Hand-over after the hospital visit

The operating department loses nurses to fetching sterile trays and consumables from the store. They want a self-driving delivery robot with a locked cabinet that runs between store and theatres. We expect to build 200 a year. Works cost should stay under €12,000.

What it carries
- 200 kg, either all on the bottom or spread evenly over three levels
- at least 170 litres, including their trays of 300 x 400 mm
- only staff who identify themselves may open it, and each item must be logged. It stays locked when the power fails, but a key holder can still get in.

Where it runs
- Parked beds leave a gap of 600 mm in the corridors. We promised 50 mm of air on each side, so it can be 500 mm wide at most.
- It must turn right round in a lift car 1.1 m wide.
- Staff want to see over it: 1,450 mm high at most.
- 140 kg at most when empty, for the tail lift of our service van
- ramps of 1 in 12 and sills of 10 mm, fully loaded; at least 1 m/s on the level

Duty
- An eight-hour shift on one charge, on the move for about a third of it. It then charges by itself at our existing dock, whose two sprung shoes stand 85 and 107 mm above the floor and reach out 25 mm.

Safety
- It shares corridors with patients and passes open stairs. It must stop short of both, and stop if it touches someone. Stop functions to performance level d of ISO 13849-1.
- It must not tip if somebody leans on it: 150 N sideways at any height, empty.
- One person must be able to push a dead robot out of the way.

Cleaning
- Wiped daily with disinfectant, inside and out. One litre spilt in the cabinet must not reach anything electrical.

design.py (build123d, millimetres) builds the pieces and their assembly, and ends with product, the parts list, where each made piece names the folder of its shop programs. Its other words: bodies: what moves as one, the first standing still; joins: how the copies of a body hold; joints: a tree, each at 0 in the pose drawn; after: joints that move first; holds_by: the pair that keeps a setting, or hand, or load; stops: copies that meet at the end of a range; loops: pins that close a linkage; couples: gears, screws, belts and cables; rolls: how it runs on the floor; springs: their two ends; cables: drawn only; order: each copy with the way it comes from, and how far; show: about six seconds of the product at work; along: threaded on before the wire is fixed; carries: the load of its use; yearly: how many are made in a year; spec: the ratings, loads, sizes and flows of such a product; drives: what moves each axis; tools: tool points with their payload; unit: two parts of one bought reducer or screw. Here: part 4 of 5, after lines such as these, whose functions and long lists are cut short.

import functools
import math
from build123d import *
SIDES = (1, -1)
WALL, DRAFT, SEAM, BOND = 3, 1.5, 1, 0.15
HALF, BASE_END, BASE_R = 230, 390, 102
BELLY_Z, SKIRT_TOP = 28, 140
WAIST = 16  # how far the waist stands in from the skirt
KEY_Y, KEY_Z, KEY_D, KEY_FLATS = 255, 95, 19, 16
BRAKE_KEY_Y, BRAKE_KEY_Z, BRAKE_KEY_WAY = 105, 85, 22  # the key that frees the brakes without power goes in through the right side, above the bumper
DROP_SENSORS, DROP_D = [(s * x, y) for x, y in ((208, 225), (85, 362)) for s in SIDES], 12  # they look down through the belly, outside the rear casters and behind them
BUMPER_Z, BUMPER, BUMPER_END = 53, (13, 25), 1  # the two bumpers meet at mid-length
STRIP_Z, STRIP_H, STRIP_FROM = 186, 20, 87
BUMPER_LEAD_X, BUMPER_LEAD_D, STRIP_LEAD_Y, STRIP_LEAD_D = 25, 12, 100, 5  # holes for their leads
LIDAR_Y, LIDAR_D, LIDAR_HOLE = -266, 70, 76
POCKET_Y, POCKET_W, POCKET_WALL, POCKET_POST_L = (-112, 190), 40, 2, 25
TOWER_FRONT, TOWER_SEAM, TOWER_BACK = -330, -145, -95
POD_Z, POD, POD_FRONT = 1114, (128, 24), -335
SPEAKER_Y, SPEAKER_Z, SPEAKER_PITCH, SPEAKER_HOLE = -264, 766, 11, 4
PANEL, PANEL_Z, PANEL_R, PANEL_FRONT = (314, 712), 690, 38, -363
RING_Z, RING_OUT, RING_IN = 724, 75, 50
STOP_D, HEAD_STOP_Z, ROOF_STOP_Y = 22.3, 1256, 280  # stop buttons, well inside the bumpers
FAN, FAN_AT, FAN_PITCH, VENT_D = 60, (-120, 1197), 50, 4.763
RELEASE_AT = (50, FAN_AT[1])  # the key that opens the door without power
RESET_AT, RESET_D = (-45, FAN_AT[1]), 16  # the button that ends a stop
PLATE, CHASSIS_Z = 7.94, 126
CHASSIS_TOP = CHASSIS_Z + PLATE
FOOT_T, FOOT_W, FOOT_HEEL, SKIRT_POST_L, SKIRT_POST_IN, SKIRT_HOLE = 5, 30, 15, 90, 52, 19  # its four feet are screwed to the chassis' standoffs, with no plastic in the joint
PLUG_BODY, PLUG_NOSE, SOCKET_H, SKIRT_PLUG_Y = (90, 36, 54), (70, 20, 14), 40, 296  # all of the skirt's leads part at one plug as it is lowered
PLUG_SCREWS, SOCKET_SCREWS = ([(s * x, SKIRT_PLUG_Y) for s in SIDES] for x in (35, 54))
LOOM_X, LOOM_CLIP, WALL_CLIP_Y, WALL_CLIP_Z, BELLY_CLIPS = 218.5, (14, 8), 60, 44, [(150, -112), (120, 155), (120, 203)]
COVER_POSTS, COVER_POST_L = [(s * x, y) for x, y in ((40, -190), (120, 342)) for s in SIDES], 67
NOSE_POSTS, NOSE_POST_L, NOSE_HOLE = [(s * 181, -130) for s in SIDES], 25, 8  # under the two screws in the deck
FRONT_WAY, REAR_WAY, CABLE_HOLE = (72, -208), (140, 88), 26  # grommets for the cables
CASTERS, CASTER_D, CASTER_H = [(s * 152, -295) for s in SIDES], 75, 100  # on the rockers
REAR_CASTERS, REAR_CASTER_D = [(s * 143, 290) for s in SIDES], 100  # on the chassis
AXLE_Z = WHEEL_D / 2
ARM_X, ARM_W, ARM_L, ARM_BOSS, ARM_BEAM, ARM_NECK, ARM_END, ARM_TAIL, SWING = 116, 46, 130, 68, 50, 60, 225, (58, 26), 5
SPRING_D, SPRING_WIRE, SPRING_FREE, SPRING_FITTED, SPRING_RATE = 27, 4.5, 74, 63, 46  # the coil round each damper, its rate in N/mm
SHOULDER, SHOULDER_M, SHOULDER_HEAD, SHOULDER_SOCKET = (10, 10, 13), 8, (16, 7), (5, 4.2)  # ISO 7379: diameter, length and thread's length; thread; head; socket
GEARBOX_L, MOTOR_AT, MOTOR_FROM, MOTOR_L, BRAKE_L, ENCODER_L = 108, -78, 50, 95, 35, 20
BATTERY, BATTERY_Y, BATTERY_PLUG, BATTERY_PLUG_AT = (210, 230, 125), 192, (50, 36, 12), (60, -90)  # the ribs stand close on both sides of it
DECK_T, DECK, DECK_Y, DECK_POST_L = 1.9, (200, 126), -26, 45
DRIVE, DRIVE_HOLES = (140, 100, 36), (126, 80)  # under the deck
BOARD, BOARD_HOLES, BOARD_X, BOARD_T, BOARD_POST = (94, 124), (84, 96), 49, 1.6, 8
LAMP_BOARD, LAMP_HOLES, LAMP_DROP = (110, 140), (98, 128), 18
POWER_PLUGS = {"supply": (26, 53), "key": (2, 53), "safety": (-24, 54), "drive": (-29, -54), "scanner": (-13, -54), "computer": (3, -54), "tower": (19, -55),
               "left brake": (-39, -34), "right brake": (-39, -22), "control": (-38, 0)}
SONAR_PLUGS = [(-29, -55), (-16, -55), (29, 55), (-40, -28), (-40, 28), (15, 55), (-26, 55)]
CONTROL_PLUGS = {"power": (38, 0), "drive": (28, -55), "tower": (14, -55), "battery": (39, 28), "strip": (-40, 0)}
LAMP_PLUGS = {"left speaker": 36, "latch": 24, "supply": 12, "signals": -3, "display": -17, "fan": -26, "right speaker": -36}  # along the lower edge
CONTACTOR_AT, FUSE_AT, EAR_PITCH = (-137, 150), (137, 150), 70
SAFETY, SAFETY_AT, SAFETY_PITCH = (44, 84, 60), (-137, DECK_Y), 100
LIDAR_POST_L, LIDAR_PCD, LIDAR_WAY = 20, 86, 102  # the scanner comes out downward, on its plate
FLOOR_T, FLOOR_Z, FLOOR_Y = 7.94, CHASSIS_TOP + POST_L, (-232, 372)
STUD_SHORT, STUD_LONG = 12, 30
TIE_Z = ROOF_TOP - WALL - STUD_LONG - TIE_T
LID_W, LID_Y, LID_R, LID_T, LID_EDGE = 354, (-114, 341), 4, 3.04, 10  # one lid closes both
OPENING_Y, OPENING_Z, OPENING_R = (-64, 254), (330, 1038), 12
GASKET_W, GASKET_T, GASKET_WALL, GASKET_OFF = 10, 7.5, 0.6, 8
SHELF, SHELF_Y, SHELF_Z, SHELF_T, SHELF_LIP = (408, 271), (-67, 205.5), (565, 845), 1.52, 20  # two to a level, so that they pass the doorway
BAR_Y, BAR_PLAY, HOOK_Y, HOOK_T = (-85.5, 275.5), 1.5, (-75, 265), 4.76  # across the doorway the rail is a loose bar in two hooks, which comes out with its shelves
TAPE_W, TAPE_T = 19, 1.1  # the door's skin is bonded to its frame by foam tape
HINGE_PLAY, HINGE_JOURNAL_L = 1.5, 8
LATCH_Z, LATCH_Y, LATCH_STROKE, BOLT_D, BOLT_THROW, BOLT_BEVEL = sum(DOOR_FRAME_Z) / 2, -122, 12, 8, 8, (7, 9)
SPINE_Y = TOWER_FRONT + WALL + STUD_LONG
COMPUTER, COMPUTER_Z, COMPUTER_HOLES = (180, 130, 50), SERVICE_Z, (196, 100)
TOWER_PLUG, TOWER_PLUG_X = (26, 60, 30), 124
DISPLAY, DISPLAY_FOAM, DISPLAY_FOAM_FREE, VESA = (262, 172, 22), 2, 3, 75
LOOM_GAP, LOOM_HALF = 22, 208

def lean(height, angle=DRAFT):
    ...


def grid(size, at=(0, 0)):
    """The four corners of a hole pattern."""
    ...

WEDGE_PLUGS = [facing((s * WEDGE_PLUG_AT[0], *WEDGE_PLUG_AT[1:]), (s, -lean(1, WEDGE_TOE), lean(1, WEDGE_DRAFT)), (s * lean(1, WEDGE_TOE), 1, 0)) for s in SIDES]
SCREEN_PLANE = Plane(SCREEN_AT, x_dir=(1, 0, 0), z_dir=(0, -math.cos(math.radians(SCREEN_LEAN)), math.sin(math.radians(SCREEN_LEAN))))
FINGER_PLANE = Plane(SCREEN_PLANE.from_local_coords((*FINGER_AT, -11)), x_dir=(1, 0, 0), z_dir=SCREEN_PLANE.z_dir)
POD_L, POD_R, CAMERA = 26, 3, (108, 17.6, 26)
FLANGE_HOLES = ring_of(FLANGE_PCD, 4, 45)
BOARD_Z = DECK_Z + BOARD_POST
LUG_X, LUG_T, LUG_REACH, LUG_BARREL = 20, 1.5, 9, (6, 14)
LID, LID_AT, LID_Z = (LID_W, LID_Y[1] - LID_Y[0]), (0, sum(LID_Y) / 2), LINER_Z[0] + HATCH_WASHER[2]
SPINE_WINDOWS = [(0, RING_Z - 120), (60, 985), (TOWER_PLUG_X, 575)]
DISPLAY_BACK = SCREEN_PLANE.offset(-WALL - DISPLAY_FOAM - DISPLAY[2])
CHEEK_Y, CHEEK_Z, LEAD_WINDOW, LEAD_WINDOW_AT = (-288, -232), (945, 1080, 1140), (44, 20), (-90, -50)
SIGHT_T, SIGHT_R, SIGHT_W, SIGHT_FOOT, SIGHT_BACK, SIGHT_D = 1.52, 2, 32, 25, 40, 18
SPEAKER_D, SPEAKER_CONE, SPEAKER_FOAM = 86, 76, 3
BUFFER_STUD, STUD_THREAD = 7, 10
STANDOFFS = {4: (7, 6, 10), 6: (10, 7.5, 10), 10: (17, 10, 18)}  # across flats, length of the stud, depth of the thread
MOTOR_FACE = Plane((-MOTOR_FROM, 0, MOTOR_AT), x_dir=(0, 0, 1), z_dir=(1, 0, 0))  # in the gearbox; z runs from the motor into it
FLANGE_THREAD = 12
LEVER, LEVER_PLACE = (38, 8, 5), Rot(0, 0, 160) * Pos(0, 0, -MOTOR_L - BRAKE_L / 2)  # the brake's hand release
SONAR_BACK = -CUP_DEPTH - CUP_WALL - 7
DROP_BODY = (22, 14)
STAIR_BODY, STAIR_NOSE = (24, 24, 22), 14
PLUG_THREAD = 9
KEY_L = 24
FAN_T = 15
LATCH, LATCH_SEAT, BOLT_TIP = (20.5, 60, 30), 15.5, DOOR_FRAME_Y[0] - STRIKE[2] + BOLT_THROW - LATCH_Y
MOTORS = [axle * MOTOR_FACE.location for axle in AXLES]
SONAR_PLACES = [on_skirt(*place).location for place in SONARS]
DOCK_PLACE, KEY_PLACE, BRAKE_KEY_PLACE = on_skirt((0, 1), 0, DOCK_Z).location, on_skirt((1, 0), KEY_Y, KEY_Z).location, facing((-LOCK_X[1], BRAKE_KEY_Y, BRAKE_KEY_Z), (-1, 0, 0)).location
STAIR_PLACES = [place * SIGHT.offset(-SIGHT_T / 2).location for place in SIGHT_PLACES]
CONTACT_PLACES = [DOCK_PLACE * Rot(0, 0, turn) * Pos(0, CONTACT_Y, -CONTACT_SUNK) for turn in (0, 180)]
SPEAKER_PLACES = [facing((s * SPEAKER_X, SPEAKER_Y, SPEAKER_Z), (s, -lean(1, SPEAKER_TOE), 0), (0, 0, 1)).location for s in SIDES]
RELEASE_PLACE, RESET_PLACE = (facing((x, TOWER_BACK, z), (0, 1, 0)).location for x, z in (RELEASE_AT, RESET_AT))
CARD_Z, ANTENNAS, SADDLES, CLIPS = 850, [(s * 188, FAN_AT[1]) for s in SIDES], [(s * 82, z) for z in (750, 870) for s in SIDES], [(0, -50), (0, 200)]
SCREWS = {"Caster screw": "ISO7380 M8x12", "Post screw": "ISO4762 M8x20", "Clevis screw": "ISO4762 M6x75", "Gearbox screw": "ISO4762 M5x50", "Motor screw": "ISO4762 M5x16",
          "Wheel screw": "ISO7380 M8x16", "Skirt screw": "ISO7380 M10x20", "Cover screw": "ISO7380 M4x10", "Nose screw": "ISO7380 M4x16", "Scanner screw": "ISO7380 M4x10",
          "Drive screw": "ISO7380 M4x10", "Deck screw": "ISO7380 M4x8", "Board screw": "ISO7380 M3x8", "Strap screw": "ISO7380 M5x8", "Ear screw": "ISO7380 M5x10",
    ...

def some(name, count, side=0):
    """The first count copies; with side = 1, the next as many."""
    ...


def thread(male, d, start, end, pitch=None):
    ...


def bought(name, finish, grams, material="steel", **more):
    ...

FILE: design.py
def bought_standoff(length, size=4):
    flats, stud, depth = STANDOFFS[size]
    return bought(f"hex standoff M{size}x{length}, male and female", "zinc steel", round(0.0065 * flats ** 2 * length), threads=[thread(True, size, (0, 0, 0), (0, 0, -stud)), thread(False, size, (0, 0, length), (0, 0, length - depth))])


def bought_stud(size, length):
    return bought(f"bonding fastener with tapped collar M{size}x{length}", "stainless steel", round(size * length / 9), "stainless steel", threads=[thread(False, size, (0, 0, length), (0, 0, length - STUD_THREAD))])


WHITE, SILVER, BLACK, GREY = "#f1f1ee paint", "#a9abad paint", "black plastic", "dark grey paint"
MADE = {("ABS", WHITE): "Skirt, Base cover, Under tray, Scanner hood, Tower cover, Tower back, Roof, Rear cover, Side panel, Door skin, Front panel, Camera pod",
        ("ABS", "#f1f1ee plastic"): "Sonar cup, Screw pocket, Seam strip", ("ABS", SILVER): "Silver frame", ("ABS", BLACK): "Window bezel, Contact block",
        ("acrylic", "#4ff0a0 plastic"): "Ring lens", ("acrylic", "clear"): "Lamp pane, Reader pane", ("foam", "dark grey foam"): "Screen gasket, Speaker gasket, Hatch gasket, Battery pad",
        ("mild steel S235", GREY): "Chassis plate, Chassis rib, Damper hanger", ("mild steel S235", "zinc steel"): "Post, Caster beam, Battery strap, Nut plate, Bumper carrier, Carrier foot, Lock bracket",
        ("free-cutting steel 11SMnPb30", "zinc steel"): "Wheel cap, Lift pad", ("free-cutting steel 11SMnPb30", "blackened steel"): "Inner spacer, Outer spacer",
        ("steel C45", "blackened steel"): "Axle, Pivot pin", ("phosphor bronze", "bronze"): "Pivot bush, Stay bush",
        ("aluminium 6061-T6", "aluminium"): "Swing arm, Clevis, Wheel hub, Cabinet floor, Hinge bracket, Scanner plate, Button bar", ("aluminium 5052-H32", "aluminium"): "Board deck, Roof tie, Tower spine, Screen bracket, Sensor bracket",
        ("aluminium 6063-T6", "aluminium"): "Upright, Door rail, Door stile",
        ("stainless steel 304", "stainless steel"): "Liner wall, Liner floor, Liner ceiling, Door wall, Shelf, Shelf rail, Front stub, Rear stub, Shelf bar, Bar hook, Door liner, Hatch lid, Service lid, Stay link, Stay track, Strike",
        ("stainless steel 420", "stainless steel"): "Hinge pin", ("brass C360", "brass"): "Hinge leaf", ("brass C360", "nickel"): "Charging contact",
        ("rubber NR", "grey rubber"): "Tyre", ("FR4", "green"): "Power board, Control board, Lamp board"}
MOTOR = "brushless servo motor, 60 flange, 24 V 250 W 3000 rpm 0.8 Nm, 2.4 Nm peak, with 1 Nm spring brake, hand release and 2500-line encoder"
GEARBOX = "right-angle planetary gearbox 20:1, 60 flange, keyed hollow output 14, lip seal"
CASTER, REAR_CASTER = (f"swivel plate castor {d}, plate 100 x 85, polyurethane, 120 kg" for d in (CASTER_D, REAR_CASTER_D))
LATCH_UNIT = "motor slam deadlock 12 V 6 W, 50 N, its bevelled bolt thrown by a spring and then deadlocked, with sensors for door and deadlock, and cable release"
DISPLAY_UNIT = "touch display 11 inch, 12 V 8 W, VESA 75"
DAMPER_UNIT = (f"hydraulic coil-over damper 16, stroke 20, two bushed eyes of {SHOULDER[0]}, damping 60 kNs/m, relieved at 300 N closing and 550 N opening, "
               f"with threaded seat and shot-peened compression spring, wire {SPRING_WIRE}, {SPRING_RATE} N/mm, {SPRING_FREE} mm free")  # its spring and the robot's weight open it at a sill or ramp, so the tyres stay down
BOUGHT = {  # the screws of casters, drive modules, posts, hinges and stay are set with threadlocker
    **{name: {"bought": size} for name, size in SCREWS.items()}, "Nose screw": {"bought": SCREWS["Nose screw"], "finish": "blackened steel"},
    "Hatch screw": {"bought": SCREWS["Hatch screw"], "finish": "stainless steel", "material": "stainless steel"}, "Hatch washer": {"bought": "ISO7089 M6", "finish": "stainless steel", "material": "stainless steel"},
    "Hatch seal": bought("bonded sealing washer for M5, stainless with an EPDM lip", "stainless steel", 0.4, "stainless steel"),
    "Damper": bought(DAMPER_UNIT, "black paint", 85), "Damper rod": bought(DAMPER_UNIT, "chrome", 45), "Damper spring": bought(DAMPER_UNIT, "blackened steel", 85, "spring steel"),
    "Damper screw": bought(f"shoulder screw ISO 7379 {SHOULDER[0]}x{SHOULDER[1]}, M{SHOULDER_M}", "blackened steel", 21, threads=[thread(True, SHOULDER_M, (0, 0, 0), (0, 0, -SHOULDER[2]))]),
    "Skirt plug": bought("floating plug of a blind-mate drawer connector, keyed, 48 poles of 6 A and two of 30 A", BLACK, 130, "plastic", threads=[thread(False, 4, (x, 0, 0), (x, 0, PLUG_THREAD)) for x, _ in PLUG_SCREWS]),
    "Skirt socket": bought("flanged socket of a blind-mate drawer connector, keyed, 48 poles of 6 A and two of 30 A", BLACK, 110, "plastic"),
    "Stair sensor": bought("laser distance switch M18, class 1, 24 V 1 W, with test input, on while it sees the floor within 0.9 m", BLACK, 30, "plastic", threads=[thread(True, SIGHT_D, (0, 0, 0), (0, 0, STAIR_NOSE), 1)]),
    "Stair sensor nut": bought("panel nut M18x1", BLACK, 2, "plastic", threads=[thread(False, SIGHT_D, (0, 0, 0), (0, 0, 4), 1)]),
    "Clevis dowel": {"bought": "ISO2338 6x16"}, "Pivot set screw": {"bought": "ISO4026 M5x10"}, "Ceiling shim": {"bought": "ISO7089 M6"},
    "Stay friction washer": bought("three disc springs DIN 2093 B 16 x 8.2 x 0.6, in series", "blackened steel", 2, "spring steel"),
    "Lug washer": {"bought": "DIN137 M5"}, "Contact lug": bought("crimp lug M5, angled, for 4 mm2", "nickel", 3, "copper"),
    "Stay washer": {"bought": "NYLON M8"}, "Fan nut": {"bought": "ISO10511 M4"}, "Board standoff": {"bought": "STANDOFF M3x8"},
    **{f"{name} nut": {"bought": f"CLINCH M{size}"} for name, size in (("Spine", 5), ("Cheek", 5), ("Computer", 4))},
    **{f"{name} nut": {"bought": f"CLINCH M{size}", "finish": "stainless steel", "material": "precipitation-hardened stainless steel A286"}  # the grade made for stainless sheet
       for name, size in (("Hinge", 5), ("Service", 4), ("Latch", 4))},
    "Bearing outer ring": {"bought": "BEARING 6204"}, "Bearing inner ring": {"bought": "BEARING 6204"},
    "Pivot ring": bought("circlip DIN 471 16x1", "blackened steel", 1, "spring steel"), "Axle ring": bought("circlip DIN 471 20x1.2", "blackened steel", 1, "spring steel"),
    "Gearbox key": bought("parallel key DIN 6885 A 5x5x25", "steel", 5), "Wheel key": bought("parallel key DIN 6885 A 6x6x20", "steel", 5),
    "Caster plate": bought(CASTER, "zinc steel", 380), "Caster fork": bought(CASTER, "zinc steel", 330), "Caster wheel": bought(CASTER, "grey plastic", 190, "polyurethane"),
    "Rear caster plate": bought(REAR_CASTER, "zinc steel", 380), "Rear caster fork": bought(REAR_CASTER, "zinc steel", 390), "Rear caster wheel": bought(REAR_CASTER, "grey plastic", 290, "polyurethane"),
    "Buffer": bought("rubber buffer 25x8 with M6 stud", "black rubber", 12, "rubber", threads=[thread(True, 6, (0, 0, 0), (0, 0, BUFFER_STUD))]),
    "Gearbox": bought(GEARBOX, "aluminium", 1350, "aluminium", threads=[thread(False, 5, face.from_local_coords((x, y, 0)), face.from_local_coords((x, y, way * FLANGE_THREAD))) for face, way in ((Plane.XY, -1), (MOTOR_FACE, 1)) for x, y in FLANGE_HOLES]),
    "Gearbox output": bought(GEARBOX, "steel", 400), "Gearbox input": bought(GEARBOX, "steel", 60),
    "Motor": bought(MOTOR, "black paint", 850, "aluminium"), "Motor rotor": bought(MOTOR, "steel", 400), "Motor brake": bought(MOTOR, "blackened steel", 380), "Motor encoder": bought(MOTOR, BLACK, 70, "plastic"),
    "Battery": bought("lithium iron phosphate battery pack 25.6 V 40 Ah, with BMS protection, thermistor, switched and fused charge port, CAN and two folding handles", "blue paint", 11500),
    "Contactor": bought("DC contactor 100 A, 24 V coil, with mirror contact", BLACK, 330, "plastic"), "Main fuse": bought("fuse block with a 50 A MIDI fuse and a 10 A branch fuse", BLACK, 70, "plastic"),
    "Safety controller": bought("safety controller PL d, 24 V 4 W, sixteen safe inputs, four safe outputs of 2 A", "yellow plastic", 220, "plastic"),
    "Servo drive": bought("two-channel servo drive 24 V, 2 x 30 A, with its own logic supply, precharge, safe torque off, safe speed output, brake chopper and CAN", "black paint", 620, "aluminium"), "Computer": bought("fanless computer 24 V 25 W, with WiFi, CAN, Ethernet and digital outputs", "black paint", 1400, "aluminium"),
    "Laser scanner": bought("safety laser scanner 270 degrees, 24 V 4 W, two safe outputs, switched fields, Ethernet", BLACK, 450, "plastic"),
    "Drop sensor": bought("infrared distance switch, 24 V, on while it sees the floor", BLACK, 12, "plastic"), "Sonar": bought("ultrasonic sensor with two 16 mm capsules, 5 V", BLACK, 14, "plastic"),
    "Bumper": bought("safety switch edge 25 x 13, normally closed, cut to length", "black rubber", 365, "rubber"), "Light strip": bought("LED strip potted in polyurethane 20 x 4, 5 V 5 W, self-adhesive, cut to length", "#b8ffdc plastic", 90, "polyurethane"),
    **{name: bought(kind, "nickel", 45, threads=[thread(True, KEY_D, (0, 0, 0), (0, 0, -16), 1)])
       for name, kind in (("Key switch", "key switch 19 x 16, off and on, 24 V 6 A"), ("Release lock", "key cylinder 19 x 16 with Bowden pull"),
                          ("Brake lock", "key cylinder 19 x 16 with two Bowden pulls, latching, and two positively opened break contacts, 24 V 1 A"))},
    **dict.fromkeys(("Key switch nut", "Release lock nut", "Brake lock nut"), bought("panel nut M19x1", "nickel", 4, threads=[thread(False, KEY_D, (0, 0, 0), (0, 0, 3), 1)])),
    "Stop button": bought("emergency stop button 22 mm, 24 V 3 A, two break contacts, twist release", "red plastic", 45, "plastic", threads=[thread(True, 22, (0, 0, 0), (0, 0, -14), 1.5)]),
    "Stop button nut": bought("slotted ring nut M22x1.5", BLACK, 3, "plastic", threads=[thread(False, 22, (0, 0, 0), (0, 0, 5), 1.5)]),
    "Reset button": bought("push button 16 mm, 24 V 1 A, one make contact", "blue plastic", 10, "plastic", threads=[thread(True, RESET_D, (0, 0, 0), (0, 0, -12), 1)]),
    "Reset button nut": bought("panel nut M16x1", "nickel", 3, threads=[thread(False, RESET_D, (0, 0, 0), (0, 0, 3), 1)]),
    "Tower plug": bought("keyed and latching connector pair, 16 poles, 24 V 5 A, in a self-adhesive holder", BLACK, 25, "plastic"), "Wedge cap": bought("blind grommet 6 for 3 mm sheet", "black rubber", 1, "rubber"),
    "Door gasket": bought("hollow D profile 10 x 7.5, self-adhesive, cut to length and joined to a ring", "grey rubber", 50, "silicone", tube=GASKET_T),
    "Door tape": bought(f"double-sided structural acrylic foam tape {TAPE_W} x {TAPE_T}, cut to length", "grey foam", 33, "foam"),

    **{name: bought_standoff(length) for name, length in (("Deck standoff", DECK_POST_L), ("Scanner standoff", LIDAR_POST_L), ("Cover standoff", COVER_POST_L), ("Nose standoff", NOSE_POST_L))},
    "Pocket standoff": bought_standoff(POCKET_POST_L, 6), "Skirt standoff": bought_standoff(SKIRT_POST_L, 10), "Loom clip": bought("self-adhesive wire saddle 14 x 8", "white plastic", 1, "nylon"),
    "Wire saddle": bought("self-adhesive wire saddle 52 x 40", "white plastic", 5, "nylon"), "Cable clip": bought("self-adhesive wire saddle 14 x 14", "white plastic", 1, "nylon"),
    **{f"{name} stud": bought_stud(5, STUD_SHORT) for name in ("Side", "Rear")}, **{f"{name} stud": bought_stud(5, STUD_LONG) for name in ("Roof", "Panel", "Spine")}, "Lamp stud": bought_stud(3, STUD_SHORT),
    "Chassis grommet": bought("grommet 26 for 8 mm plate", "black rubber", 3, "rubber"), "Spine grommet": bought("grommet 26 for 2 mm sheet", "black rubber", 2, "rubber"), "Carrier grommet": bought("grommet 8 for 3 mm sheet", "black rubber", 0.4, "rubber"),
    "Nose grommet": bought("mounting grommet 8 with a steel sleeve for M4", "black rubber", 1, "rubber"),
    "Latch": bought(LATCH_UNIT, "zinc steel", 160), "Latch bolt": bought(LATCH_UNIT, "stainless steel", 22),
    "Display": bought(DISPLAY_UNIT, "black paint", 780, "aluminium", threads=[thread(False, 4, (x, y, 0), (x, y, 8)) for x, y in grid((VESA, VESA))]), "Display glass": bought(DISPLAY_UNIT, "#dcecff plastic", 200, "glass"),
    "Depth camera": bought("depth camera, USB 5 V 2 W", BLACK, 70, "plastic"), "Fingerprint reader": bought("fingerprint reader, USB 5 V", BLACK, 20, "plastic"),
    "Code reader": bought("code reader with white lamp, USB 5 V 2 W", "white plastic", 120, "plastic"), "Card reader": bought("RFID card reader, USB 5 V", BLACK, 15, "plastic"),
    "Speaker": bought("loudspeaker 86 mm, 16 ohm 3 W", BLACK, 110), "Antenna": bought("adhesive WiFi antenna", BLACK, 3, "plastic"),
    "Fan": bought("fan 60 x 15, 12 V 1 W", BLACK, 35, "plastic"),
}
HANDS = list(enumerate(("left", "right")))
X, Y, Z = [1, 0, 0], [0, 1, 0], [0, 0, 1]
FRONT, BELOW, RIGHT = [0, -1, 0], [0, 0, -1], [-1, 0, 0]
BEHIND_SCREEN = list(-SCREEN_PLANE.z_dir)


def of_side(k, **counts):
    return [copy for name, count in counts.items() for copy in some(name.replace("_", " "), count, k)]


def onto(base, name, count, how):
    return [[copy, base, how] for copy in some(name, count)]


def pairs(first, second, count, how):
    return [[a, b, how] for a, b in zip(some(first, count), some(second, count))]


def put(copies, way=None, travel=40, **more):
    return {"put": [copies] if isinstance(copies, str) else copies, **({"from": way, "travel": travel} if way else {}), **more}


def through_door(copies, *moves, **more):
    """Put in through the doorway, before the door's frame is closed with its liner and skin."""
    return put(copies, path=[*moves, [500, 0, 0]], **more)


def built(name, steps, way, travel):
    """Built aside, then put in."""
    return [{"group": name, "steps": steps}, put("@" + name, way, travel)]


def drive_module(k, hand):
    out, inward = (X, RIGHT)[::1 - 2 * k]
    one = lambda name: f"{name}-{k + 1}"
    bearing = lambda n: [f"Bearing outer ring-{2 * k + n}", f"Bearing inner ring-{2 * k + n}"]
    return [put(one("Swing arm")), put(f"Pivot bush-{2 * k + 1}", inward), put(f"Pivot bush-{2 * k + 2}", out),
            *built(hand + " axle", [put(one("Axle")), put(bearing(2), inward, 80)], inward, 90),
            put([one("Outer spacer"), one("Inner spacer")], inward, 70), put(bearing(1), inward, 60), put(one("Axle ring"), inward, 45),
            put(one("Clevis"), Z, 50), put(one("Pivot pin"), inward, 90), put(one("Pivot ring"), out, 10), put(one("Pivot set screw"), BELOW),
            put(one("Caster beam"), Z), put(some("Beam screw", 2, k), BELOW, 70), put(of_side(k, Caster_plate=1, Caster_fork=1, Caster_wheel=1), BELOW), put(some("Caster screw", 4, k), BELOW, 110),
            put([one("Gearbox key"), one("Wheel key")], Y, 10),
            put(of_side(k, Gearbox=1, Gearbox_output=1, Gearbox_input=1), inward), put(some("Gearbox screw", 4, k), out, 60),
            put(of_side(k, Motor=1, Motor_rotor=1, Motor_brake=1, Motor_encoder=1), FRONT), put(some("Motor screw", 4, k), FRONT, 150),
            *built(hand + " wheel", [put(one("Wheel hub")), put(one("Tyre"), in_place="poured")], out, 40),  # the tread is cured on its hub in a mould
            put(one("Wheel cap"), out), put(one("Wheel screw"), out)]


def inside_of(place):
    return list(-Plane(place).z_dir)


def outside_of(place):
    return list(Plane(place).z_dir)


DOCK_STEPS = [put("Contact block-1"), put(some("Charging contact", 2), outside_of(DOCK_PLACE), 20), put(some("Contact screw", 4), inside_of(DOCK_PLACE), 25),
              *[put(some(name, 2), inside_of(DOCK_PLACE), 25) for name in ("Contact lug", "Lug washer", "Lug screw")]]
SKIRT_STEPS = [put("Skirt-1"), *[step for k, end in enumerate(("front", "rear")) for step in built(end + " carrier", [put(f"Bumper carrier-{k + 1}"), put(some("Carrier foot", 4, k), BELOW, 10)], Z, 110)],
               *[put(f"{name}-{k + 1}", inside_of(place), 20) for name in ("Sonar cup", "Sonar") for k, place in enumerate(SONAR_PLACES)],
               put([*some("Drop sensor", 4), *some("Loom clip", 10)[4:], "Skirt plug-1"], Z, 20), put(some("Plug screw", 2), BELOW), put(some("Loom clip", 2), RIGHT, 20), put(some("Loom clip", 2, 1), X, 20),
               put("Carrier grommet-1", Y, 10), put("Carrier grommet-2", FRONT, 10), put("Bumper-1", FRONT, 410), put("Bumper-2", Y, 410), put("Key switch-1", outside_of(KEY_PLACE)), put("Key switch nut-1", inside_of(KEY_PLACE)),
               *built("contacts", DOCK_STEPS, inside_of(DOCK_PLACE), 20)]
LOCK_STEPS = [put("Lock bracket-1"), put("Brake lock-1", RIGHT), put("Brake lock nut-1", X)]
LID_STEPS = [put("Hatch lid-1"), put("Hatch gasket-1", BELOW), put(some("Hatch washer", 12), BELOW)]
SCANNER_STEPS = [put("Scanner plate-1"), put(some("Scanner standoff", 3), Z), put("Laser scanner-1", Z), put(some("Scanner screw", 3), Z)]
DOOR_WALL_STEPS = [put("Door wall-1"), put(some("Latch nut", 4) + some("Hinge nut", 2) + some("Front stub", 2) + some("Rear stub", 2) + some("Bar hook", 4), RIGHT), put("Stay track-1", X)]
LINER_STEPS = [put("Liner wall-1"), put(some("Service nut", 6), FRONT, 15), put(some("Shelf rail", 2), X), put("Liner floor-1", BELOW), put("Liner ceiling-1", Z), *built("door wall", DOOR_WALL_STEPS, X, 40)]
# The uprights are pushed up to the welded liner, and only then screwed down.
FLOOR_STEPS = [put("Cabinet floor-1"), put("Hinge pin-1", Z), put(some("Post", 4), BELOW), put(some("Floor screw", 4), Z), *built("liner", LINER_STEPS, Z, 20),
               put(some("Upright", 2), FRONT), put(some("Upright", 2, 1), Y), put(some("Upright screw", 8), BELOW), put(some("Pocket standoff", 4), BELOW),
               *built("tray", [put("Under tray-1"), put(some("Screw pocket", 2), X), put(some("Screw pocket", 2, 1), RIGHT)], BELOW, 160), put(some("Lift pad", 4), BELOW), put(some("Pocket screw", 4), BELOW)]
# The leaves' screws hold the nut plates while the last mitres are welded; they get their threadlocker afterwards, one at a time.
DOOR_STEPS = [put("Door stile-1"), put("Door rail-1", BELOW), put("Door rail-2", Z), put(some("Nut plate", 2), Y, 150), put("Hinge leaf-1", BELOW), put(some("Leaf screw", 2), BELOW),
              put("Hinge leaf-2", Z), put(some("Leaf screw", 2, 1), Z), put("Door stile-2", Y), put("Strike-1", FRONT), put(some("Strike screw", 2), FRONT)]
PANEL_STEPS = [put("Front panel-1"), put(["Ring lens-1", "Window bezel-1"], FRONT), put(["Lamp pane-1", "Reader pane-1"], FRONT), put(["Code reader-1", "Card reader-1"], Y),
               put(some("Panel stud", 6) + some("Lamp stud", 4), Y), put("Lamp board-1", Y), put(some("Lamp screw", 4), Y)]
SPINE_STEPS = [put("Tower spine-1"), put(some("Spine nut", 6) + some("Computer nut", 4), FRONT, 15), put(some("Spine grommet", 3), FRONT, 15), put(some("Cheek nut", 2), X, 15), put(some("Cheek nut", 2, 1), RIGHT, 15),
               put(some("Wire saddle", 4) + some("Tower plug", 2), Y, 80), put("Computer-1", Y, 80), put(some("Computer screw", 4), Y, 80)]
SCREEN_STEPS = [put(["Display-1", "Display glass-1"]), put("Screen bracket-1", BEHIND_SCREEN), put(some("Display screw", 4), BEHIND_SCREEN)]
BACK_STEPS = [put("Tower back-1"), put(["Fan-1", "Button bar-1", *some("Antenna", 2)], FRONT, 60), put(some("Fan screw", 4), Y), put(some("Fan nut", 4), FRONT, 60),
              put(["Stop button-1", "Release lock-1", "Reset button-1"], Y), put(["Stop button nut-1", "Release lock nut-1", "Reset button nut-1"], FRONT, 60)]
# All studs are bonded in jigs that are drilled like the pieces they meet.
TOWER_STEPS = [put("Tower cover-1"), put("Seam strip-1", RIGHT), put("Seam strip-2", X), put("Scanner hood-1", BELOW), put("Silver frame-1", FRONT), *built("panel", PANEL_STEPS, FRONT, 60), put(some("Panel screw", 6), Y),
               *[step for k, hand in HANDS for step in built(hand + " stair sensor", [put(f"Sensor bracket-{k + 1}"), put(f"Stair sensor-{k + 1}", inside_of(STAIR_PLACES[k]), 20),
                                                                                      put(f"Stair sensor nut-{k + 1}", outside_of(STAIR_PLACES[k]), 20)], Y, 180)],
               put("Camera pod-1", FRONT), put("Depth camera-1", Y), put(["Fingerprint reader-1", "Screen gasket-1"], BEHIND_SCREEN, 20),
               *[put(f"{name}-{k + 1}", inside_of(place)) for name in ("Speaker gasket", "Speaker") for k, place in enumerate(SPEAKER_PLACES)], put(some("Spine stud", 6), Y),
               *built("spine", SPINE_STEPS, Y, 200), put(some("Spine screw", 6), Y),
               {"group": "screen", "steps": SCREEN_STEPS}, put("@screen", path=[[8 * v for v in BEHIND_SCREEN], [0, 200, 0]]), put(some("Cheek screw", 2), RIGHT), put(some("Cheek screw", 2, 1), X),
               *built("tower back", BACK_STEPS, Y, 60)]
ORDER = [
    put("Chassis plate-1"), put(some("Chassis rib", 2), Z), put(some("Damper hanger", 2), BELOW), put(some("Clevis dowel", 4), BELOW, 20), put(some("Buffer", 4) + some("Chassis grommet", 4), BELOW),
    *[put(of_side(k, Rear_caster_plate=1, Rear_caster_fork=1, Rear_caster_wheel=1), BELOW) for k, _ in HANDS], put(some("Caster screw", 8, 1), BELOW, 130),
    *[step for k, hand in HANDS for step in built(hand + " drive", drive_module(k, hand), BELOW, 60)], put(some("Clevis screw", 8), BELOW, 80),
    # Each spring's seat is backed off until both screws are in; both sides are then set alike.
    *[step for (k, _), inward in zip(HANDS, (RIGHT, X)) for step in (put(of_side(k, Damper=1, Damper_rod=1, Damper_spring=1), BELOW, 100), put(some("Damper screw", 2, k), inward))],
    *built("brake lock", LOCK_STEPS, BELOW, 80), put("Skirt socket-1", BELOW), put(some("Lock screw", 2) + some("Socket screw", 2), BELOW),
    put(["Battery-1", "Contactor-1", "Main fuse-1", "Safety controller-1", "Servo drive-1"], Z, 160), *built("strap", [put("Battery strap-1"), put("Battery pad-1", BELOW, 150)], Z, 150),
    put(some("Strap screw", 2) + some("Ear screw", 6) + some("Drive screw", 4), Z), put(some("Deck standoff", 4) + some("Cover standoff", 4) + some("Nose standoff", 2), Z),
    *built("board deck", [put("Board deck-1"), put(some("Board standoff", 8), BELOW, 12)], Z, 120), put(some("Deck screw", 4), Z), put(["Power board-1", "Control board-1"], Z, 120), put(some("Board screw", 8), Z),
    *built("base cover", [put("Base cover-1"), put("Light strip-1", Y, 300), put(some("Nose grommet", 2), BELOW, 80), *[put(f"Wedge cap-{k + 1}", list(wall.z_dir), 15) for k, wall in enumerate(WEDGE_PLUGS)]], Z, 180),
    put(some("Cover screw", 4) + some("Nose screw", 2), Z), *built("cabinet frame", FLOOR_STEPS, Z, 160), put(some("Post screw", 4), BELOW, 130),
    # For service the robot is raised 140 by its four lift pads. Eight screws let the skirt down, its plug parts, and wheels, casters, motors and scanner lie open.
    *built("scanner", SCANNER_STEPS, BELOW, 120), put(some("Scanner plate screw", 4), BELOW), put(some("Skirt standoff", 8), BELOW), *built("skirt", SKIRT_STEPS, BELOW, 140), put(some("Skirt screw", 8), BELOW),
    {"group": "hatch lid", "steps": LID_STEPS}, through_door("@hatch lid", [0, 0, 70], [0, 70, 0], turn={"at": [0, LID_Y[0], LID_Z], "axis": X, "angle": 55}),
    *[through_door(some(name, 12)[6 * k:6 * k + 6], [0, 0, 80], [0, s * 120, 0]) for name in ("Hatch seal", "Hatch screw") for k, s in enumerate(SIDES)],
    put(some("Ceiling shim", 4), Z), put("Roof tie-1", Z), put(some("Tie screw", 8) + some("Cable clip", 2), Z), put("Door gasket-1", X),
    {"group": "door", "steps": DOOR_STEPS}, put("@door", path=[[0, 0, HINGE_JOURNAL_L + 0.5], [60, 0, 0]]), put("Stay washer-1", Z), put("Stay link-1", X), put("Stay friction washer-1", Z),
    put(some("Stay bush", 2), Z), put(["Stay pivot screw-1", "Stay slide screw-1"], Z),
    *built("upper hinge", [put("Hinge bracket-1"), put("Hinge pin-2", BELOW)], Z, 50), put(some("Hinge screw", 2), X), put(["Latch-1", "Latch bolt-1"], FRONT, 60), put(some("Latch screw", 4), X),
    *built("side panel", [put("Side panel-1"), put(some("Side stud", 6), X)], RIGHT, 30), through_door(some("Side screw", 6)),
    *built("rear cover", [put("Rear cover-1"), put(some("Rear stud", 6), FRONT)], Y, 100), through_door(some("Rear screw", 6), [0, -250, 0]),
    *built("roof", [put("Roof-1"), put([*some("Roof stud", 4), "Button bar-2"], BELOW), put("Stop button-2", Z), put("Stop button nut-2", BELOW)], Z, 90), through_door(some("Roof screw", 4), [0, 0, -150]),
    # The Bowden pull reaches the latch while the tower still stands off; all other leads are plugged through the service hatch once it is home.
    *built("tower", TOWER_STEPS, FRONT, 320), through_door(some("Tower screw", 6), [0, 300, 0]),
    through_door("Service lid-1", [0, 300, 0], [0, 0, 175]), through_door(some("Service screw", 6), [0, 300, 0]),
    *[through_door(bar, [0, 30, 0], [0, 0, -60], turn={"at": [0, BAR_Y[0], z - SHELF_LIP], "axis": X, "angle": 40}) for bar, z in zip(some("Shelf bar", 2), SHELF_Z)],
    *[through_door(shelf, [0, 0, 30], [0, sum(OPENING_Y) / 2 - y, 0]) for shelf, y in zip(some("Shelf", 4), 2 * SHELF_Y)],
    put("Door liner-1", X), put("Door tape-1", X), put("Door skin-1", X),  # the skin is bonded on gauges that stand in its seams
]
JOINS = [
    *onto("Chassis plate-1", "Chassis rib", 2, "weld"),  # MIG: plug welds at the tabs, and stitches of 30 at 100 on alternate sides
    *onto("Chassis plate-1", "Damper hanger", 2, "weld"), *[[foot, f"Bumper carrier-{k + 1}", "weld"] for k in range(2) for foot in some("Carrier foot", 4, k)],  # MIG: fillets of 3
    ["Liner floor-1", "Cabinet floor-1", "glue"],  # MS polymer sealant, out to every edge
    *[[copy, "Liner wall-1", "weld"] for copy in ["Liner floor-1", "Liner ceiling-1", "Door wall-1", *some("Shelf rail", 2)]],  # TIG; the rails by spots
    *[[copy, "Door wall-1", "weld"] for copy in ("Liner floor-1", "Liner ceiling-1", "Stay track-1", *some("Front stub", 2), *some("Rear stub", 2), *some("Bar hook", 4))],  # TIG, in a jig
    *[[shelf, f"{name}-{k // 2 + 1}", "rests"] for k, shelf in enumerate(some("Shelf", 4)) for name in ("Shelf rail", "Shelf bar", ("Front stub", "Rear stub")[k % 2])],
    *[[f"Shelf bar-{k + 1}", hook, "rests"] for k in range(2) for hook in some("Bar hook", 2, k)],
    *[[rail, stile, "weld"] for rail in some("Door rail", 2) for stile in some("Door stile", 2)],  # TIG, at the mitres
    *[[tube, "Door liner-1", "glue"] for tube in some("Door rail", 2) + some("Door stile", 2)],  # toughened acrylic adhesive
    *[[copy, "Door tape-1", "glue"] for copy in ("Door skin-1", *some("Door rail", 2), *some("Door stile", 2))],  # an elastic bond, rolled down on primed faces
    *[[f"{name}-{2 * k + n}", f"{seat}-{k + 1}", "press"] for k in range(2) for n in (1, 2) for name, seat in (("Pivot bush", "Swing arm"), ("Bearing inner ring", "Axle"))],
    *pairs("Gearbox key", "Axle", 2, "press"), *pairs("Wheel key", "Axle", 2, "press"),  # tapped into tight P9 seats, and then shut in by the hubs
    *pairs("Axle ring", "Axle", 2, "snap"), *pairs("Pivot ring", "Pivot pin", 2, "snap"), *pairs("Carrier grommet", "Bumper carrier", 2, "snap"), *pairs("Tyre", "Wheel hub", 2, "overmould"),
    *onto("Chassis plate-1", "Chassis grommet", 4, "snap"), *onto("Tower spine-1", "Spine grommet", 3, "snap"), *onto("Base cover-1", "Nose grommet", 2, "snap"), *onto("Base cover-1", "Wedge cap", 2, "snap"),
    *onto("Board deck-1", "Board standoff", 8, "press"), *onto("Tower spine-1", "Spine nut", 6, "press"), *onto("Tower spine-1", "Computer nut", 4, "press"), *onto("Tower spine-1", "Cheek nut", 4, "press"),
    *onto("Liner wall-1", "Service nut", 6, "press"), *onto("Door wall-1", "Latch nut", 4, "press"), *onto("Door wall-1", "Hinge nut", 2, "press"),
    *onto("Chassis plate-1", "Clevis dowel", 4, "press"),  # once the plate is welded and coated, with its holes masked
    ["Hinge pin-1", "Cabinet floor-1", "press"], ["Hinge pin-2", "Hinge bracket-1", "press"],
    *pairs("Sonar", "Sonar cup", 7, "glue"), *pairs("Speaker", "Speaker gasket", 2, "glue"), ["Button bar-1", "Tower back-1", "glue"], ["Button bar-2", "Roof-1", "glue"],
    *[join for base, parts in {
        "Skirt": {"Sonar cup": 7, "Drop sensor": 4, "Bumper": 2, "Bumper carrier": 2, "Carrier foot": 8, "Loom clip": 10, "Contact block": 1},
        "Base cover": {"Light strip": 1}, "Under tray": {"Screw pocket": 4}, "Door wall": {"Door gasket": 1},
        "Battery strap": {"Battery pad": 1}, "Hatch lid": {"Hatch gasket": 1, "Hatch washer": 12}, "Liner ceiling": {"Cable clip": 2}, "Tower spine": {"Wire saddle": 4, "Tower plug": 2},
        "Side panel": {"Side stud": 6}, "Rear cover": {"Rear stud": 6}, "Roof": {"Roof stud": 4}, "Tower back": {"Seam strip": 2, "Antenna": 2}, "Camera pod": {"Depth camera": 1},
        "Tower cover": {"Seam strip": 2, "Scanner hood": 1, "Sensor bracket": 2, "Silver frame": 1, "Tower back": 1, "Camera pod": 1, "Fingerprint reader": 1, "Screen gasket": 1, "Speaker gasket": 2, "Spine stud": 6},
        "Front panel": {"Ring lens": 1, "Window bezel": 1, "Code reader": 1, "Card reader": 1, "Panel stud": 6, "Lamp stud": 4}, "Window bezel": {"Lamp pane": 1, "Reader pane": 1},
    }.items() for name, count in parts.items() for join in onto(base + "-1", name, count, "glue")],
]


# ---------------------------------------------------------------- cables

def cable(d, colour, *corners, start="frame", bend=3.3):
    """Straight runs between corners, joined by bends whose radius is bend diameters; its first end is on the body start."""
    corners = [Vector(*corner) for corner in corners]
    ways = [(b - a).normalized() for a, b in zip(corners, corners[1:])]
    points = [(corners[0], ways[0])]
    for corner, before, after in zip(corners[1:], ways, ways[1:]):
        back = lean(bend * d, before.get_angle(after) / 2)
        points += [(corner - before * back, before), (corner + after * back, after)]
    points.append((corners[-1], ways[-1]))
    return {"d": d, "finish": colour + " rubber", "through": [[start if k == 0 else "frame", [round(v, 2) for v in at], [round(v, 4) for v in way]] for k, (at, way) in enumerate(points)]}


def drop(at, high, low):
    """The last two corners of a cable that comes down onto a terminal."""
    return [(*at, high), (*at, low)]


def board_plug(side, at, high):
    return drop((side * BOARD_X + at[0], DECK_Y + at[1]), high, BOARD_Z + BOARD_T + 1)


def power(name, high):
    return board_plug(1, POWER_PLUGS[name], high)


def control(name, high):
    return board_plug(-1, CONTROL_PLUGS[name], high)


def into_end(x, y, z, reach):
    """Level into a face at y, from reach behind it, or from ahead if reach is negative."""
    return [(x, y + reach, z), (x, y, z)]


def drive(x, z, reach):
    return into_end(x, DECK_Y + math.copysign(DRIVE[1] / 2, reach), z, reach)


def safety(dx, z, reach):
    return into_end(SAFETY_AT[0] + dx, SAFETY_AT[1] + math.copysign(SAFETY[1] / 2, reach), z, reach)


def onto_safety(dy, high):
    return drop((SAFETY_AT[0] + 11, SAFETY_AT[1] + dy), high, CHASSIS_TOP + SAFETY[2])


def tower_plug(side, dx, y, z):
    """The tower's leads come down onto it, and those of base and cabinet rise into it."""
    return drop((side * (TOWER_PLUG_X + dx), y), z, COMPUTER_Z + math.copysign(TOWER_PLUG[1] / 2, z - COMPUTER_Z))


def up_through(way, side, dx, dy, low, high):
    """Through a grommet of the chassis, off its middle by dx (outward) and dy."""
    return drop((side * (way[0] + dx), way[1] + dy), low, high)


def into_computer(x, z, y=-275):
    """Onto its top from above, or onto its underside from below."""
    return drop((x, y), z, COMPUTER_Z + math.copysign(COMPUTER[1] / 2, z - COMPUTER_Z))


def lamp(name, z):
    return drop((LAMP_PLUGS[name], PANEL_FRONT + WALL + STUD_SHORT - 2.5), RING_Z - LAMP_DROP - LAMP_BOARD[1] / 2 + 4, z)


def lamp_loom(name, dx, dz, behind):
    """From the lamp board back through the tower's face and the spine."""
    z = SPINE_WINDOWS[0][1] + dz
    return [*lamp(name, z), (dx, SPINE_Y - 8, z), (dx, behind, z)]


def from_sonar(k, reach=14):
    return [(SONAR_PLACES[k] * Pos(0, 0, SONAR_BACK - back)).position for back in (0, reach)]


def to_sonar_plug(k, high):
    return board_plug(-1, SONAR_PLUGS[k], high)


def skirt_plug(x, y, z):
    """Level into the skirt's plug, from y ahead of it or behind it."""
    return [(x, y, z), (x, SKIRT_PLUG_Y + math.copysign(PLUG_BODY[1] / 2, y - SKIRT_PLUG_Y), z)]


def past_wheel(side, lane):
    """Along the skirt's wall in its clips, outside the tyre, and on over the belly to the skirt's plug."""
    z, y = WALL_CLIP_Z + 5 * lane - 2.5, BELLY_CLIPS[1][1] + 4.5 * (lane - 1)
    return [(side * LOOM_X, -90 - 15 * lane, z), (side * LOOM_X, y - 22, z), (side * (LOOM_X - 22), y, BELLY_RUN), *skirt_plug(side * 6 * (lane + 1), y, BELLY_RUN)]


def from_nose(side):
    """Between scanner and front caster, and outward under the rocker's pivot."""
    y = BELLY_CLIPS[0][1]
    return [(side * 30, -300, BELLY_RUN), (side * 100, y, BELLY_RUN), (side * (LOOM_X - 22), y, BELLY_RUN), *past_wheel(side, 0)]


def from_socket(side, column, row, high, pitch=5.5):
    """From the skirt's socket under the chassis, behind the damper, and up through the rear grommet. The leads lie in columns from inside outward, and in rows from the rear."""
    x, y, z, dx = side * (24 + 12 * column), 182 + 7 * column, 99 - 8 * row, pitch * column
    return [(x, SKIRT_PLUG_Y - PLUG_BODY[1] / 2, z), (x, y, z), (side * (REAR_WAY[0] + dx), y, z), *up_through(REAR_WAY, side, dx, -pitch * row, z, high)]


PLUG_X, PLUG_Y, PLUG_Z = BATTERY_PLUG_AT[0], BATTERY_Y + BATTERY_PLUG_AT[1], CHASSIS_TOP + BATTERY[2] + BATTERY_PLUG[2] / 2
PLUG_SIDE, PLUG_FRONT = PLUG_X + BATTERY_PLUG[0] / 2, PLUG_Y - BATTERY_PLUG[1] / 2
FUSE_TOP, STUD_TOP, LOOM_Z, OVER_TIE = CHASSIS_TOP + 28, CHASSIS_TOP + 58, FLOOR_Z - LOOM_GAP / 2, TIE_Z + 18
MOTOR_X, MOTOR_END, DROP_TOP = ARM_X + MOTOR_AT, -MOTOR_FROM - MOTOR_L, BELLY_Z + WALL + DROP_BODY[1]
BELLY_RUN, FLANK_RUN = BELLY_Z + WALL + 6.5, BELLY_CLIPS[2][1] - 3.5
BOWDEN_DIP = 30  # the brakes' pulls pass under the right damper's spring
BUMPER_LEAD_Y, BETWEEN_Y = BASE_END - lean(SKIRT_TOP - BUMPER_Z), (TOWER_FRONT + WALL + SPINE_Y) / 2

# Rails
#   25.6 V, 50 A: battery, main fuse. Through the contactor to the servo drive (6 mm2), which gives each motor 14 A, and 30 A for seconds at a sill (4 x 2.5 mm2).
#   25.6 V, 5 A: from the 10 A branch fuse through the power board's 5 A fuse and the key switch: computer 1 A, scanner and the drive's logic 0.2 A each,
#     safety controller with its drop and stair sensors 0.4 A, and on its outputs contactor coil 0.3 A and brakes 2 x 0.3 A.
#   12 V, 3 A: LM2596 on the power board, and through the lamp board: display 0.7 A, latch 0.5 A, ring, fan and speakers 0.5 A.
#   5 V, 3 A: LM2596 on the power board: control board (3.3 V by its own regulator) and seven sonars 0.2 A, light strip 1 A. Camera and readers take 5 V from the computer's USB.
#   29.2 V, 20 A: charging contacts to the battery's fused charge port, which its BMS keeps dead until the robot is docked.
# Drivers and inputs
#   Motors and encoders: the servo drive's two channels. Brakes: a safe output on their plus side, and on their minus a MOSFET on the power board, released by the control board.
#   Without any power, the brake lock frees both brakes by their levers, and the robot can be pushed. Its two contacts open before the levers move:
#     until the key is turned back and the reset button is pressed, the safety controller keeps the drive's torque and the contactor off.
#   Safety controller: both stop buttons on two pulsed channels, the reset, the brake lock's two contacts, the scanner's two safe outputs, each bumper, each stair sensor,
#     each pair of drop sensors, the contactor's mirror contact and the drive's safe speed and direction.
#     A stop button ramps the drive down, then takes its torque, the contactor and the brakes' supply away, until it is twisted out and the reset button is pressed.
#     The scanner's field grows with the speed, to 0.9 m at 1.18 m/s. The stair sensors find an edge 570 before the casters; fully loaded, 50 ms and the brakes take 480.
#     Backward, the safety controller trips above 0.1 m/s. Fully loaded, that stop takes 8: within the bumper's depth of 13, and the drop sensors' least lead of 21.
#     A bumper, a stair sensor or a drop sensor stops the robot, and then lets it creep the other way.
#   Skirt: the leads of sonars, bumpers, drop sensors, key switch and charging contacts all pass the skirt's plug, where each pair of drop sensors is put in series.
#   Sonars and light strip: control board. CAN links it to servo drive, battery and computer.
#   Scanner (Ethernet), display, camera, readers and antennas: computer. Latch, its door sensor, ring, fan and speakers: lamp board, on the computer's outputs.
CABLES = [
    cable(5.5, "red", (PLUG_SIDE, PLUG_Y + 13, PLUG_Z), (FUSE_AT[0], PLUG_Y + 13, PLUG_Z), *drop((FUSE_AT[0], FUSE_AT[1] - 18), 215, FUSE_TOP)),  # battery to fuse
    cable(5.5, "red", *drop((FUSE_AT[0], FUSE_AT[1] + 12), FUSE_TOP, 190), *[(s * 128, y, z) for s in SIDES for y, z in [(210, 200 - 10 * s), (270, 141), (333, 141)][::s]],
          *drop((CONTACTOR_AT[0], CONTACTOR_AT[1] + 12), 216, STUD_TOP)),  # fuse to contactor, round the back of the battery
    cable(5.5, "red", *drop((CONTACTOR_AT[0], CONTACTOR_AT[1] - 12), STUD_TOP, 246), (CONTACTOR_AT[0], 48, 246), (-45, 48, 246), *drive(-45, 150, 24)),  # contactor to drive
    cable(5.5, "black", *into_end(PLUG_X - 18, PLUG_FRONT, PLUG_Z, -36)[::-1], *drive(PLUG_X - 18, 150, 24)),  # battery minus to drive
    cable(3, "red", *drop((FUSE_AT[0] - 9, FUSE_AT[1] + 4), FUSE_TOP, 202), (120, 110, 202), (120, 56, 202), *board_plug(1, (POWER_PLUGS["supply"][0] + 2, POWER_PLUGS["supply"][1]), 202)),
    cable(3, "black", (PLUG_X + 17, PLUG_FRONT, PLUG_Z), *board_plug(1, (POWER_PLUGS["supply"][0] - 2, POWER_PLUGS["supply"][1]), PLUG_Z)),
    cable(5, "black", (KEY_PLACE * Pos(-KEY_FLATS / 2, 0, 4 - KEY_L)).position, (206, FLANK_RUN + 6.5, 90), (150, FLANK_RUN + 6.5, BELLY_RUN), *skirt_plug(36, FLANK_RUN + 6.5, BELLY_RUN)),  # key switch
    cable(5, "black", *from_socket(1, 1, 1, 228, 3.5), (122, 50, 228), (90, 44, 228), *power("key", 228)),
    cable(4, "black", *drop((CONTACTOR_AT[0] + 14, CONTACTOR_AT[1]), STUD_TOP - 10, 226), *onto_safety(34, 226)),  # coil and mirror contact
    cable(4, "black", *onto_safety(16, 222)[::-1], (-10, 16, 222), *power("safety", 222)),
    cable(4, "yellow", *drive(-34, 159, -15)[::-1], (-70, -88, 171), *safety(15, 171, -20)),  # safe torque off and safe speed
    cable(3, "black", *drive(8, 158, -28)[::-1], (BOARD_X + POWER_PLUGS["drive"][0], -104, 200), *power("drive", 200)),
    *[lead for place, s, colour in zip(CONTACT_PLACES, SIDES, ("red", "black")) for lead in (  # charging
        cable(4.5, colour, *[(place * Pos(LUG_X - LUG_REACH, 0, -LUG_BARREL[1] - back)).position for back in (0, 10)], *skirt_plug(-s * (LUG_X - LUG_REACH), 326, 74)),
        cable(4.5, colour, *from_socket(1, s, -s, PLUG_Z, 3.5), (PLUG_SIDE, PLUG_Y - 5 + 9 * s, PLUG_Z)))],
    cable(3, "blue", (PLUG_X - BATTERY_PLUG[0] / 2, PLUG_Y, PLUG_Z), (-10, PLUG_Y, PLUG_Z + 3), *control("battery", PLUG_Z)),
    cable(3, "blue", *drive(-8, 158, -28)[::-1], (CONTROL_PLUGS["drive"][0] - BOARD_X, -104, 205), *control("drive", 205)),
    cable(3, "grey", *power("control", 200)[::-1], *control("power", 200)),
    *[lead for (k, hand), s in zip(HANDS, SIDES) for lead in (
        cable(7, "orange", (s * (FRONT_WAY[0] + 3), MOTOR_END + 3, AXLE_Z), *up_through(FRONT_WAY, s, 3, 3, AXLE_Z, 152), *drive(s * 46, 145, -50), start=hand + " arm"),  # phases
        cable(4, "green", (s * MOTOR_X, MOTOR_END - BRAKE_L - ENCODER_L, AXLE_Z), (s * MOTOR_X, -250, AXLE_Z), (s * 70, -250, AXLE_Z), *up_through(FRONT_WAY, s, -2, -5, 88, 146), *drive(s * 24, 143, -126), start=hand + " arm"),  # encoder
        cable(3, "black", (s * (MOTOR_X + 24), MOTOR_END - 12, AXLE_Z + 14), (s * 66, -175, AXLE_Z + 22), *up_through(FRONT_WAY, s, -5.5, 2, AXLE_Z + 22, 162), (s * 52, -150, 184), (s * 24, -128, 190), (2, -112, 208 + 6 * k),
              *[(0, -72, 214)] * k, *power(hand + " brake", 208 + 6 * k), start=hand + " arm"),
        cable(4, "grey", *[(MOTORS[k] * LEVER_PLACE * Pos(LEVER[0] - 3, 0, ahead)).position for ahead in (0, 225)],
              *[(BRAKE_KEY_PLACE * Pos(-3 * s, 0, -KEY_L - back)).position - Vector(0, 0, dip) for back, dip in ((150, BOWDEN_DIP), (65, BOWDEN_DIP), (20, 0), (0, 0))], start=hand + " arm", bend=10))],  # Bowden pull
    cable(3, "yellow", (BRAKE_KEY_PLACE * Pos(0, 0, -KEY_L)).position + Vector(0, 0, 6), (-180, BRAKE_KEY_Y, BRAKE_KEY_Z + 6), (-165, 84, 91), *up_through(REAR_WAY, -1, 5.5, -5.5, 91, 176),
          *safety(-17, 176, 40)),  # the brake lock's contacts
    cable(3, "yellow", (BUMPER_LEAD_X, -BUMPER_LEAD_Y, BUMPER_Z), (BUMPER_LEAD_X, -345, BUMPER_Z), *from_nose(1)),
    cable(3, "yellow", (BUMPER_LEAD_X, BUMPER_LEAD_Y, BUMPER_Z), skirt_plug(BUMPER_LEAD_X, BUMPER_LEAD_Y, BUMPER_Z)[1]),
    cable(3.5, "yellow", *from_socket(-1, 0, 1, 160), *safety(-3, 160, 40)),  # both bumpers
    *[cable(3, "yellow", (x, y - DROP_BODY[0] / 2, DROP_TOP - 6), (x, FLANK_RUN, DROP_TOP - 6), *skirt_plug(x / 8, FLANK_RUN, BELLY_RUN)) for x, y in DROP_SENSORS[:2]],
    *[cable(3, "yellow", *drop((x, y), DROP_TOP, 62), *skirt_plug(0.4 * x, y - 4, 62)) for x, y in DROP_SENSORS[2:]],
    cable(3.5, "yellow", *from_socket(-1, -1, 1, 168), *safety(8, 168, 40)),  # both pairs of drop sensors
    *[cable(3, "yellow", *[(place * Pos(0, STAIR_BODY[1] / 2 + up, -STAIR_BODY[2] / 2)).position for up in (0, 30)], *drop((-115 - 4 * k, -250), 322 + 8 * k, 556 + 8 * k),
            *tower_plug(-1, -9 + 4 * k, -272, 556 + 8 * k)) for k, place in enumerate(STAIR_PLACES)],
    cable(4, "yellow", *onto_safety(-22, LOOM_Z + 6)[::-1], (-116, -135, LOOM_Z + 6), (-92, -215, LOOM_Z), (-92, -272, LOOM_Z), *tower_plug(-1, -9, -272, 320)),  # both stair sensors
    cable(3, "grey", *from_sonar(0), (-25, -345, 60), *from_nose(-1)),
    *[cable(3, "grey", *from_sonar(k), (s * 201, -145, 55), *past_wheel(s, 1)) for k, s in zip((1, 3), SIDES)],
    *[cable(3, "grey", *from_sonar(k), (s * 201, 160, 62), (s * 170, 160, BELLY_RUN), *skirt_plug(s * 18, 160, BELLY_RUN)) for k, s in zip((2, 4), SIDES)],
    *[cable(3, "grey", *from_sonar(k, 16), *skirt_plug(s * 38, 358, 78)) for k, s in zip((5, 6), SIDES)],
    *[cable(3, "grey", *from_socket(-1, column, -1, 235 - 4 * column), (-128 - 8 * column, 60, 235 - 4 * column), *to_sonar_plug(k, 235 - 4 * column)) for k, column in ((1, -1), (0, 0), (3, 1))],
    cable(3, "grey", *from_socket(1, -2, 0, 196, 3.5), (120, 90, 243), (118, 64, 243), (0, 64, 243), *to_sonar_plug(2, 232)),
    cable(3, "grey", *from_socket(-1, 1, 0, 198), (-140, 56, 198), (-89, 38, 198), *to_sonar_plug(4, 201)),
    *[cable(3, "grey", *from_socket(-1, column, 0, high), (x, 56, high), *to_sonar_plug(k, high)) for k, column, x, high in ((5, -1, -120, 206), (6, 0, -132, 214))],
    cable(3, "white", (WAIST - HALF + 0.5, STRIP_LEAD_Y, STRIP_Z), (-180, STRIP_LEAD_Y, STRIP_Z), (-165, 45, STRIP_Z), (-108, 30, STRIP_Z + 4), (-104, 2, 208), *control("strip", 208)),
    cable(3, "black", (12, LIDAR_Y + 33, 162), (12, -170, 162), (36, -135, 170), (POWER_PLUGS["scanner"][0] + BOARD_X, -104, 204), *power("scanner", 204)),
    cable(4, "yellow", (-24, LIDAR_Y + 25.5, 162), (-24, -172, 162), (-62, -148, 166), (-120, -136, 172), *safety(10, 162, -36)),  # the scanner's safe outputs and its choice of field
    cable(5, "blue", (-12, LIDAR_Y + 33, 162), (-12, -170, 162), (-20, -118, 176), (-20, -118, LOOM_Z), *into_computer(-20, LOOM_Z)),  # scanner to computer
    cable(5, "black", *power("computer", LOOM_Z)[::-1], *into_computer(55, LOOM_Z)),
    cable(4, "blue", *control("tower", LOOM_Z)[::-1], *into_computer(-35, LOOM_Z)),
    cable(4, "black", *power("tower", LOOM_Z)[::-1], (68, -135, LOOM_Z), (100, -284, LOOM_Z), *tower_plug(1, -6, -284, 320)),
    cable(4, "black", *lamp("supply", 588), (LAMP_PLUGS["supply"], BETWEEN_Y, 588), (TOWER_PLUG_X + 3, BETWEEN_Y, 572), *tower_plug(1, 3, -280, 572)),
    cable(3.5, "grey", *lamp("latch", 596), (LAMP_PLUGS["latch"], BETWEEN_Y, 596), (TOWER_PLUG_X - 3, BETWEEN_Y, 579), *tower_plug(1, -3, -280, 579)),
    cable(3.5, "grey", *tower_plug(1, 6, -272, 320)[::-1], (209, -240, 320), (209, -200, 330), *into_end(209, LATCH_Y - LATCH[1] / 2, LATCH_Z, -35)),  # on to the latch
    cable(4, "grey", *lamp_loom("signals", 0, -5, -275), (0, -275, COMPUTER_Z + COMPUTER[1] / 2)),

    cable(3, "black", *lamp_loom("display", -5, 0, -262), (-50, -262, 625), (-100, -264, 650), (-100, -262, 1040), (-100, -246, 1100), *[DISPLAY_BACK.from_local_coords((-100, LEAD_WINDOW_AT[1], z)) for z in (-16, 0)]),
    cable(3, "black", *lamp_loom("fan", -3, 5, -250), (-60, -250, 650), (-92, -259, 710), (-92, -259, 930), (FAN_AT[0], -238, 1060), (FAN_AT[0], -238, OVER_TIE), *drop((FAN_AT[0], TOWER_BACK - WALL - FAN_T / 2), OVER_TIE, FAN_AT[1] - FAN / 2)),
    *[cable(3, "white", *lamp(hand + " speaker", 606), (s * 34, BETWEEN_Y, 606), (s * 172, BETWEEN_Y, 606), (s * 172, -270, SPEAKER_Z), (SPEAKER_PLACES[k] * Pos(0, 0, -SPEAKER_FOAM - 24)).position) for (k, hand), s in zip(HANDS, SIDES)],
    cable(5, "yellow", *onto_safety(-34, LOOM_Z)[::-1], (-124, -135, LOOM_Z), (-100, -215, LOOM_Z), (-100, -284, LOOM_Z), *tower_plug(-1, -6, -284, 320)),  # both channels of the stop buttons, and the reset
    cable(5, "yellow", *tower_plug(-1, 0, -284, 600)[::-1], (-62, -282, 710), (-62, -282, 930), (-50, -238, 1090), (-50, -238, OVER_TIE), (-30, -160, OVER_TIE), *drop((-4, TOWER_BACK - 22), OVER_TIE, HEAD_STOP_Z - 10)),
    cable(3, "yellow", (-11, TOWER_BACK - 22, HEAD_STOP_Z), *drop((RESET_AT[0], TOWER_BACK - 20), HEAD_STOP_Z, RESET_AT[1] + RESET_D / 2)),
    cable(4, "yellow", *tower_plug(-1, 6, -272, 420)[::-1], (-130, -214, 420), (-130, -214, 1040), (-20, -233, 1090), (0, -233, TIE_Z + 10), (0, ROOF_STOP_Y - 11, TIE_Z + 10)),  # on to the roof's button
    cable(5, "black", *[DISPLAY_BACK.from_local_coords((-80, LEAD_WINDOW_AT[1], z)) for z in (0, -20)], *into_computer(-80, 1080, -268)),
    cable(3.5, "black", (48, POD_FRONT + WALL + CAMERA[2], POD_Z), (64, -292, POD_Z - 4), *into_computer(76, 1070)),
    cable(3, "black", *[FINGER_PLANE.from_local_coords((0, 0, z)) for z in (-WALL - 14, -WALL - 26)], (168, -298, 1085), (115, -298, 1075), *into_computer(84, 1040, -262)),
    cable(3, "black", (SPINE_WINDOWS[1][0], PANEL_FRONT + WALL + 42, SPINE_WINDOWS[1][1]), *into_computer(*SPINE_WINDOWS[1])),
    cable(3, "black", (3, PANEL_FRONT + WALL + 6, CARD_Z), (3, -338, CARD_Z), (3, -338, 609), (3, SPINE_Y + 8, 609), *into_computer(20, 609, -268)),
    *[cable(2, "black", (x, TOWER_BACK - WALL - 1.5, z), (x, -125, z), (x / 2, -150, OVER_TIE - 4), (x / 2, -243, OVER_TIE - 4), *into_computer(0.36 * x, 1000, -260)) for x, z in ANTENNAS],
    cable(4, "black", (RELEASE_PLACE * Pos(0, 0, -KEY_L)).position, *[(x, -175, RELEASE_AT[1]) for x in (RELEASE_AT[0], 211)], (211, -175, 900), *drop((211, LATCH_Y), 800, LATCH_Z + LATCH[2] / 2), bend=10),  # Bowden pull to the latch
]
SWIVELS = [*[(f"{hand} arm", CASTERS[k], CASTER_H, CASTER_D) for k, hand in HANDS], *[("frame", at, CHASSIS_Z, REAR_CASTER_D) for at in REAR_CASTERS]]

product = {
    "name": "Hospital delivery robot",
    "yearly": 200,
    "pieces": {**{name: {"folder": name.lower().replace(" ", "_"), "material": material, "finish": finish} for (material, finish), names in MADE.items() for name in names.split(", ")}, **BOUGHT},
    "bodies": {
        "frame": ["Chassis plate-1"],
        **{f"{hand} arm": of_side(k, Swing_arm=1, Pivot_bush=2, Bearing_outer_ring=2, Outer_spacer=1, Gearbox=1, Gearbox_screw=4, Motor=1, Motor_brake=1, Motor_encoder=1, Motor_screw=4,
                                  Caster_beam=1, Beam_screw=2, Caster_plate=1, Caster_screw=4) + [f"Damper screw-{2 * k + 2}"] for k, hand in HANDS},
        **{f"{hand} wheel": of_side(k, Axle=1, Bearing_inner_ring=2, Inner_spacer=1, Axle_ring=1, Gearbox_key=1, Wheel_key=1, Wheel_hub=1, Tyre=1, Wheel_cap=1, Wheel_screw=1, Gearbox_output=1) for k, hand in HANDS},
        **{f"{hand} rotor": of_side(k, Motor_rotor=1, Gearbox_input=1) for k, hand in HANDS},
        **{f"{hand} damper": of_side(k, Damper=1, Damper_spring=1) for k, hand in HANDS},
        **{f"{hand} damper rod": of_side(k, Damper_rod=1) for k, hand in HANDS},
        **{f"caster {part} {k}": [copy] for part in ("fork", "wheel") for k, copy in enumerate(some(f"Caster {part}", 2) + some(f"Rear caster {part}", 2), 1)},
        "door": of_side(0, Door_stile=2, Door_rail=2, Door_liner=1, Door_tape=1, Door_skin=1, Strike=1, Strike_screw=2, Hinge_leaf=2, Nut_plate=2, Leaf_screw=4, Stay_washer=1, Stay_friction_washer=1, Stay_bush=1, Stay_pivot_screw=1),
        "stay": ["Stay link-1", "Stay bush-2", "Stay slide screw-1"],
        "bolt": ["Latch bolt-1"],
    },
    "joins": JOINS,
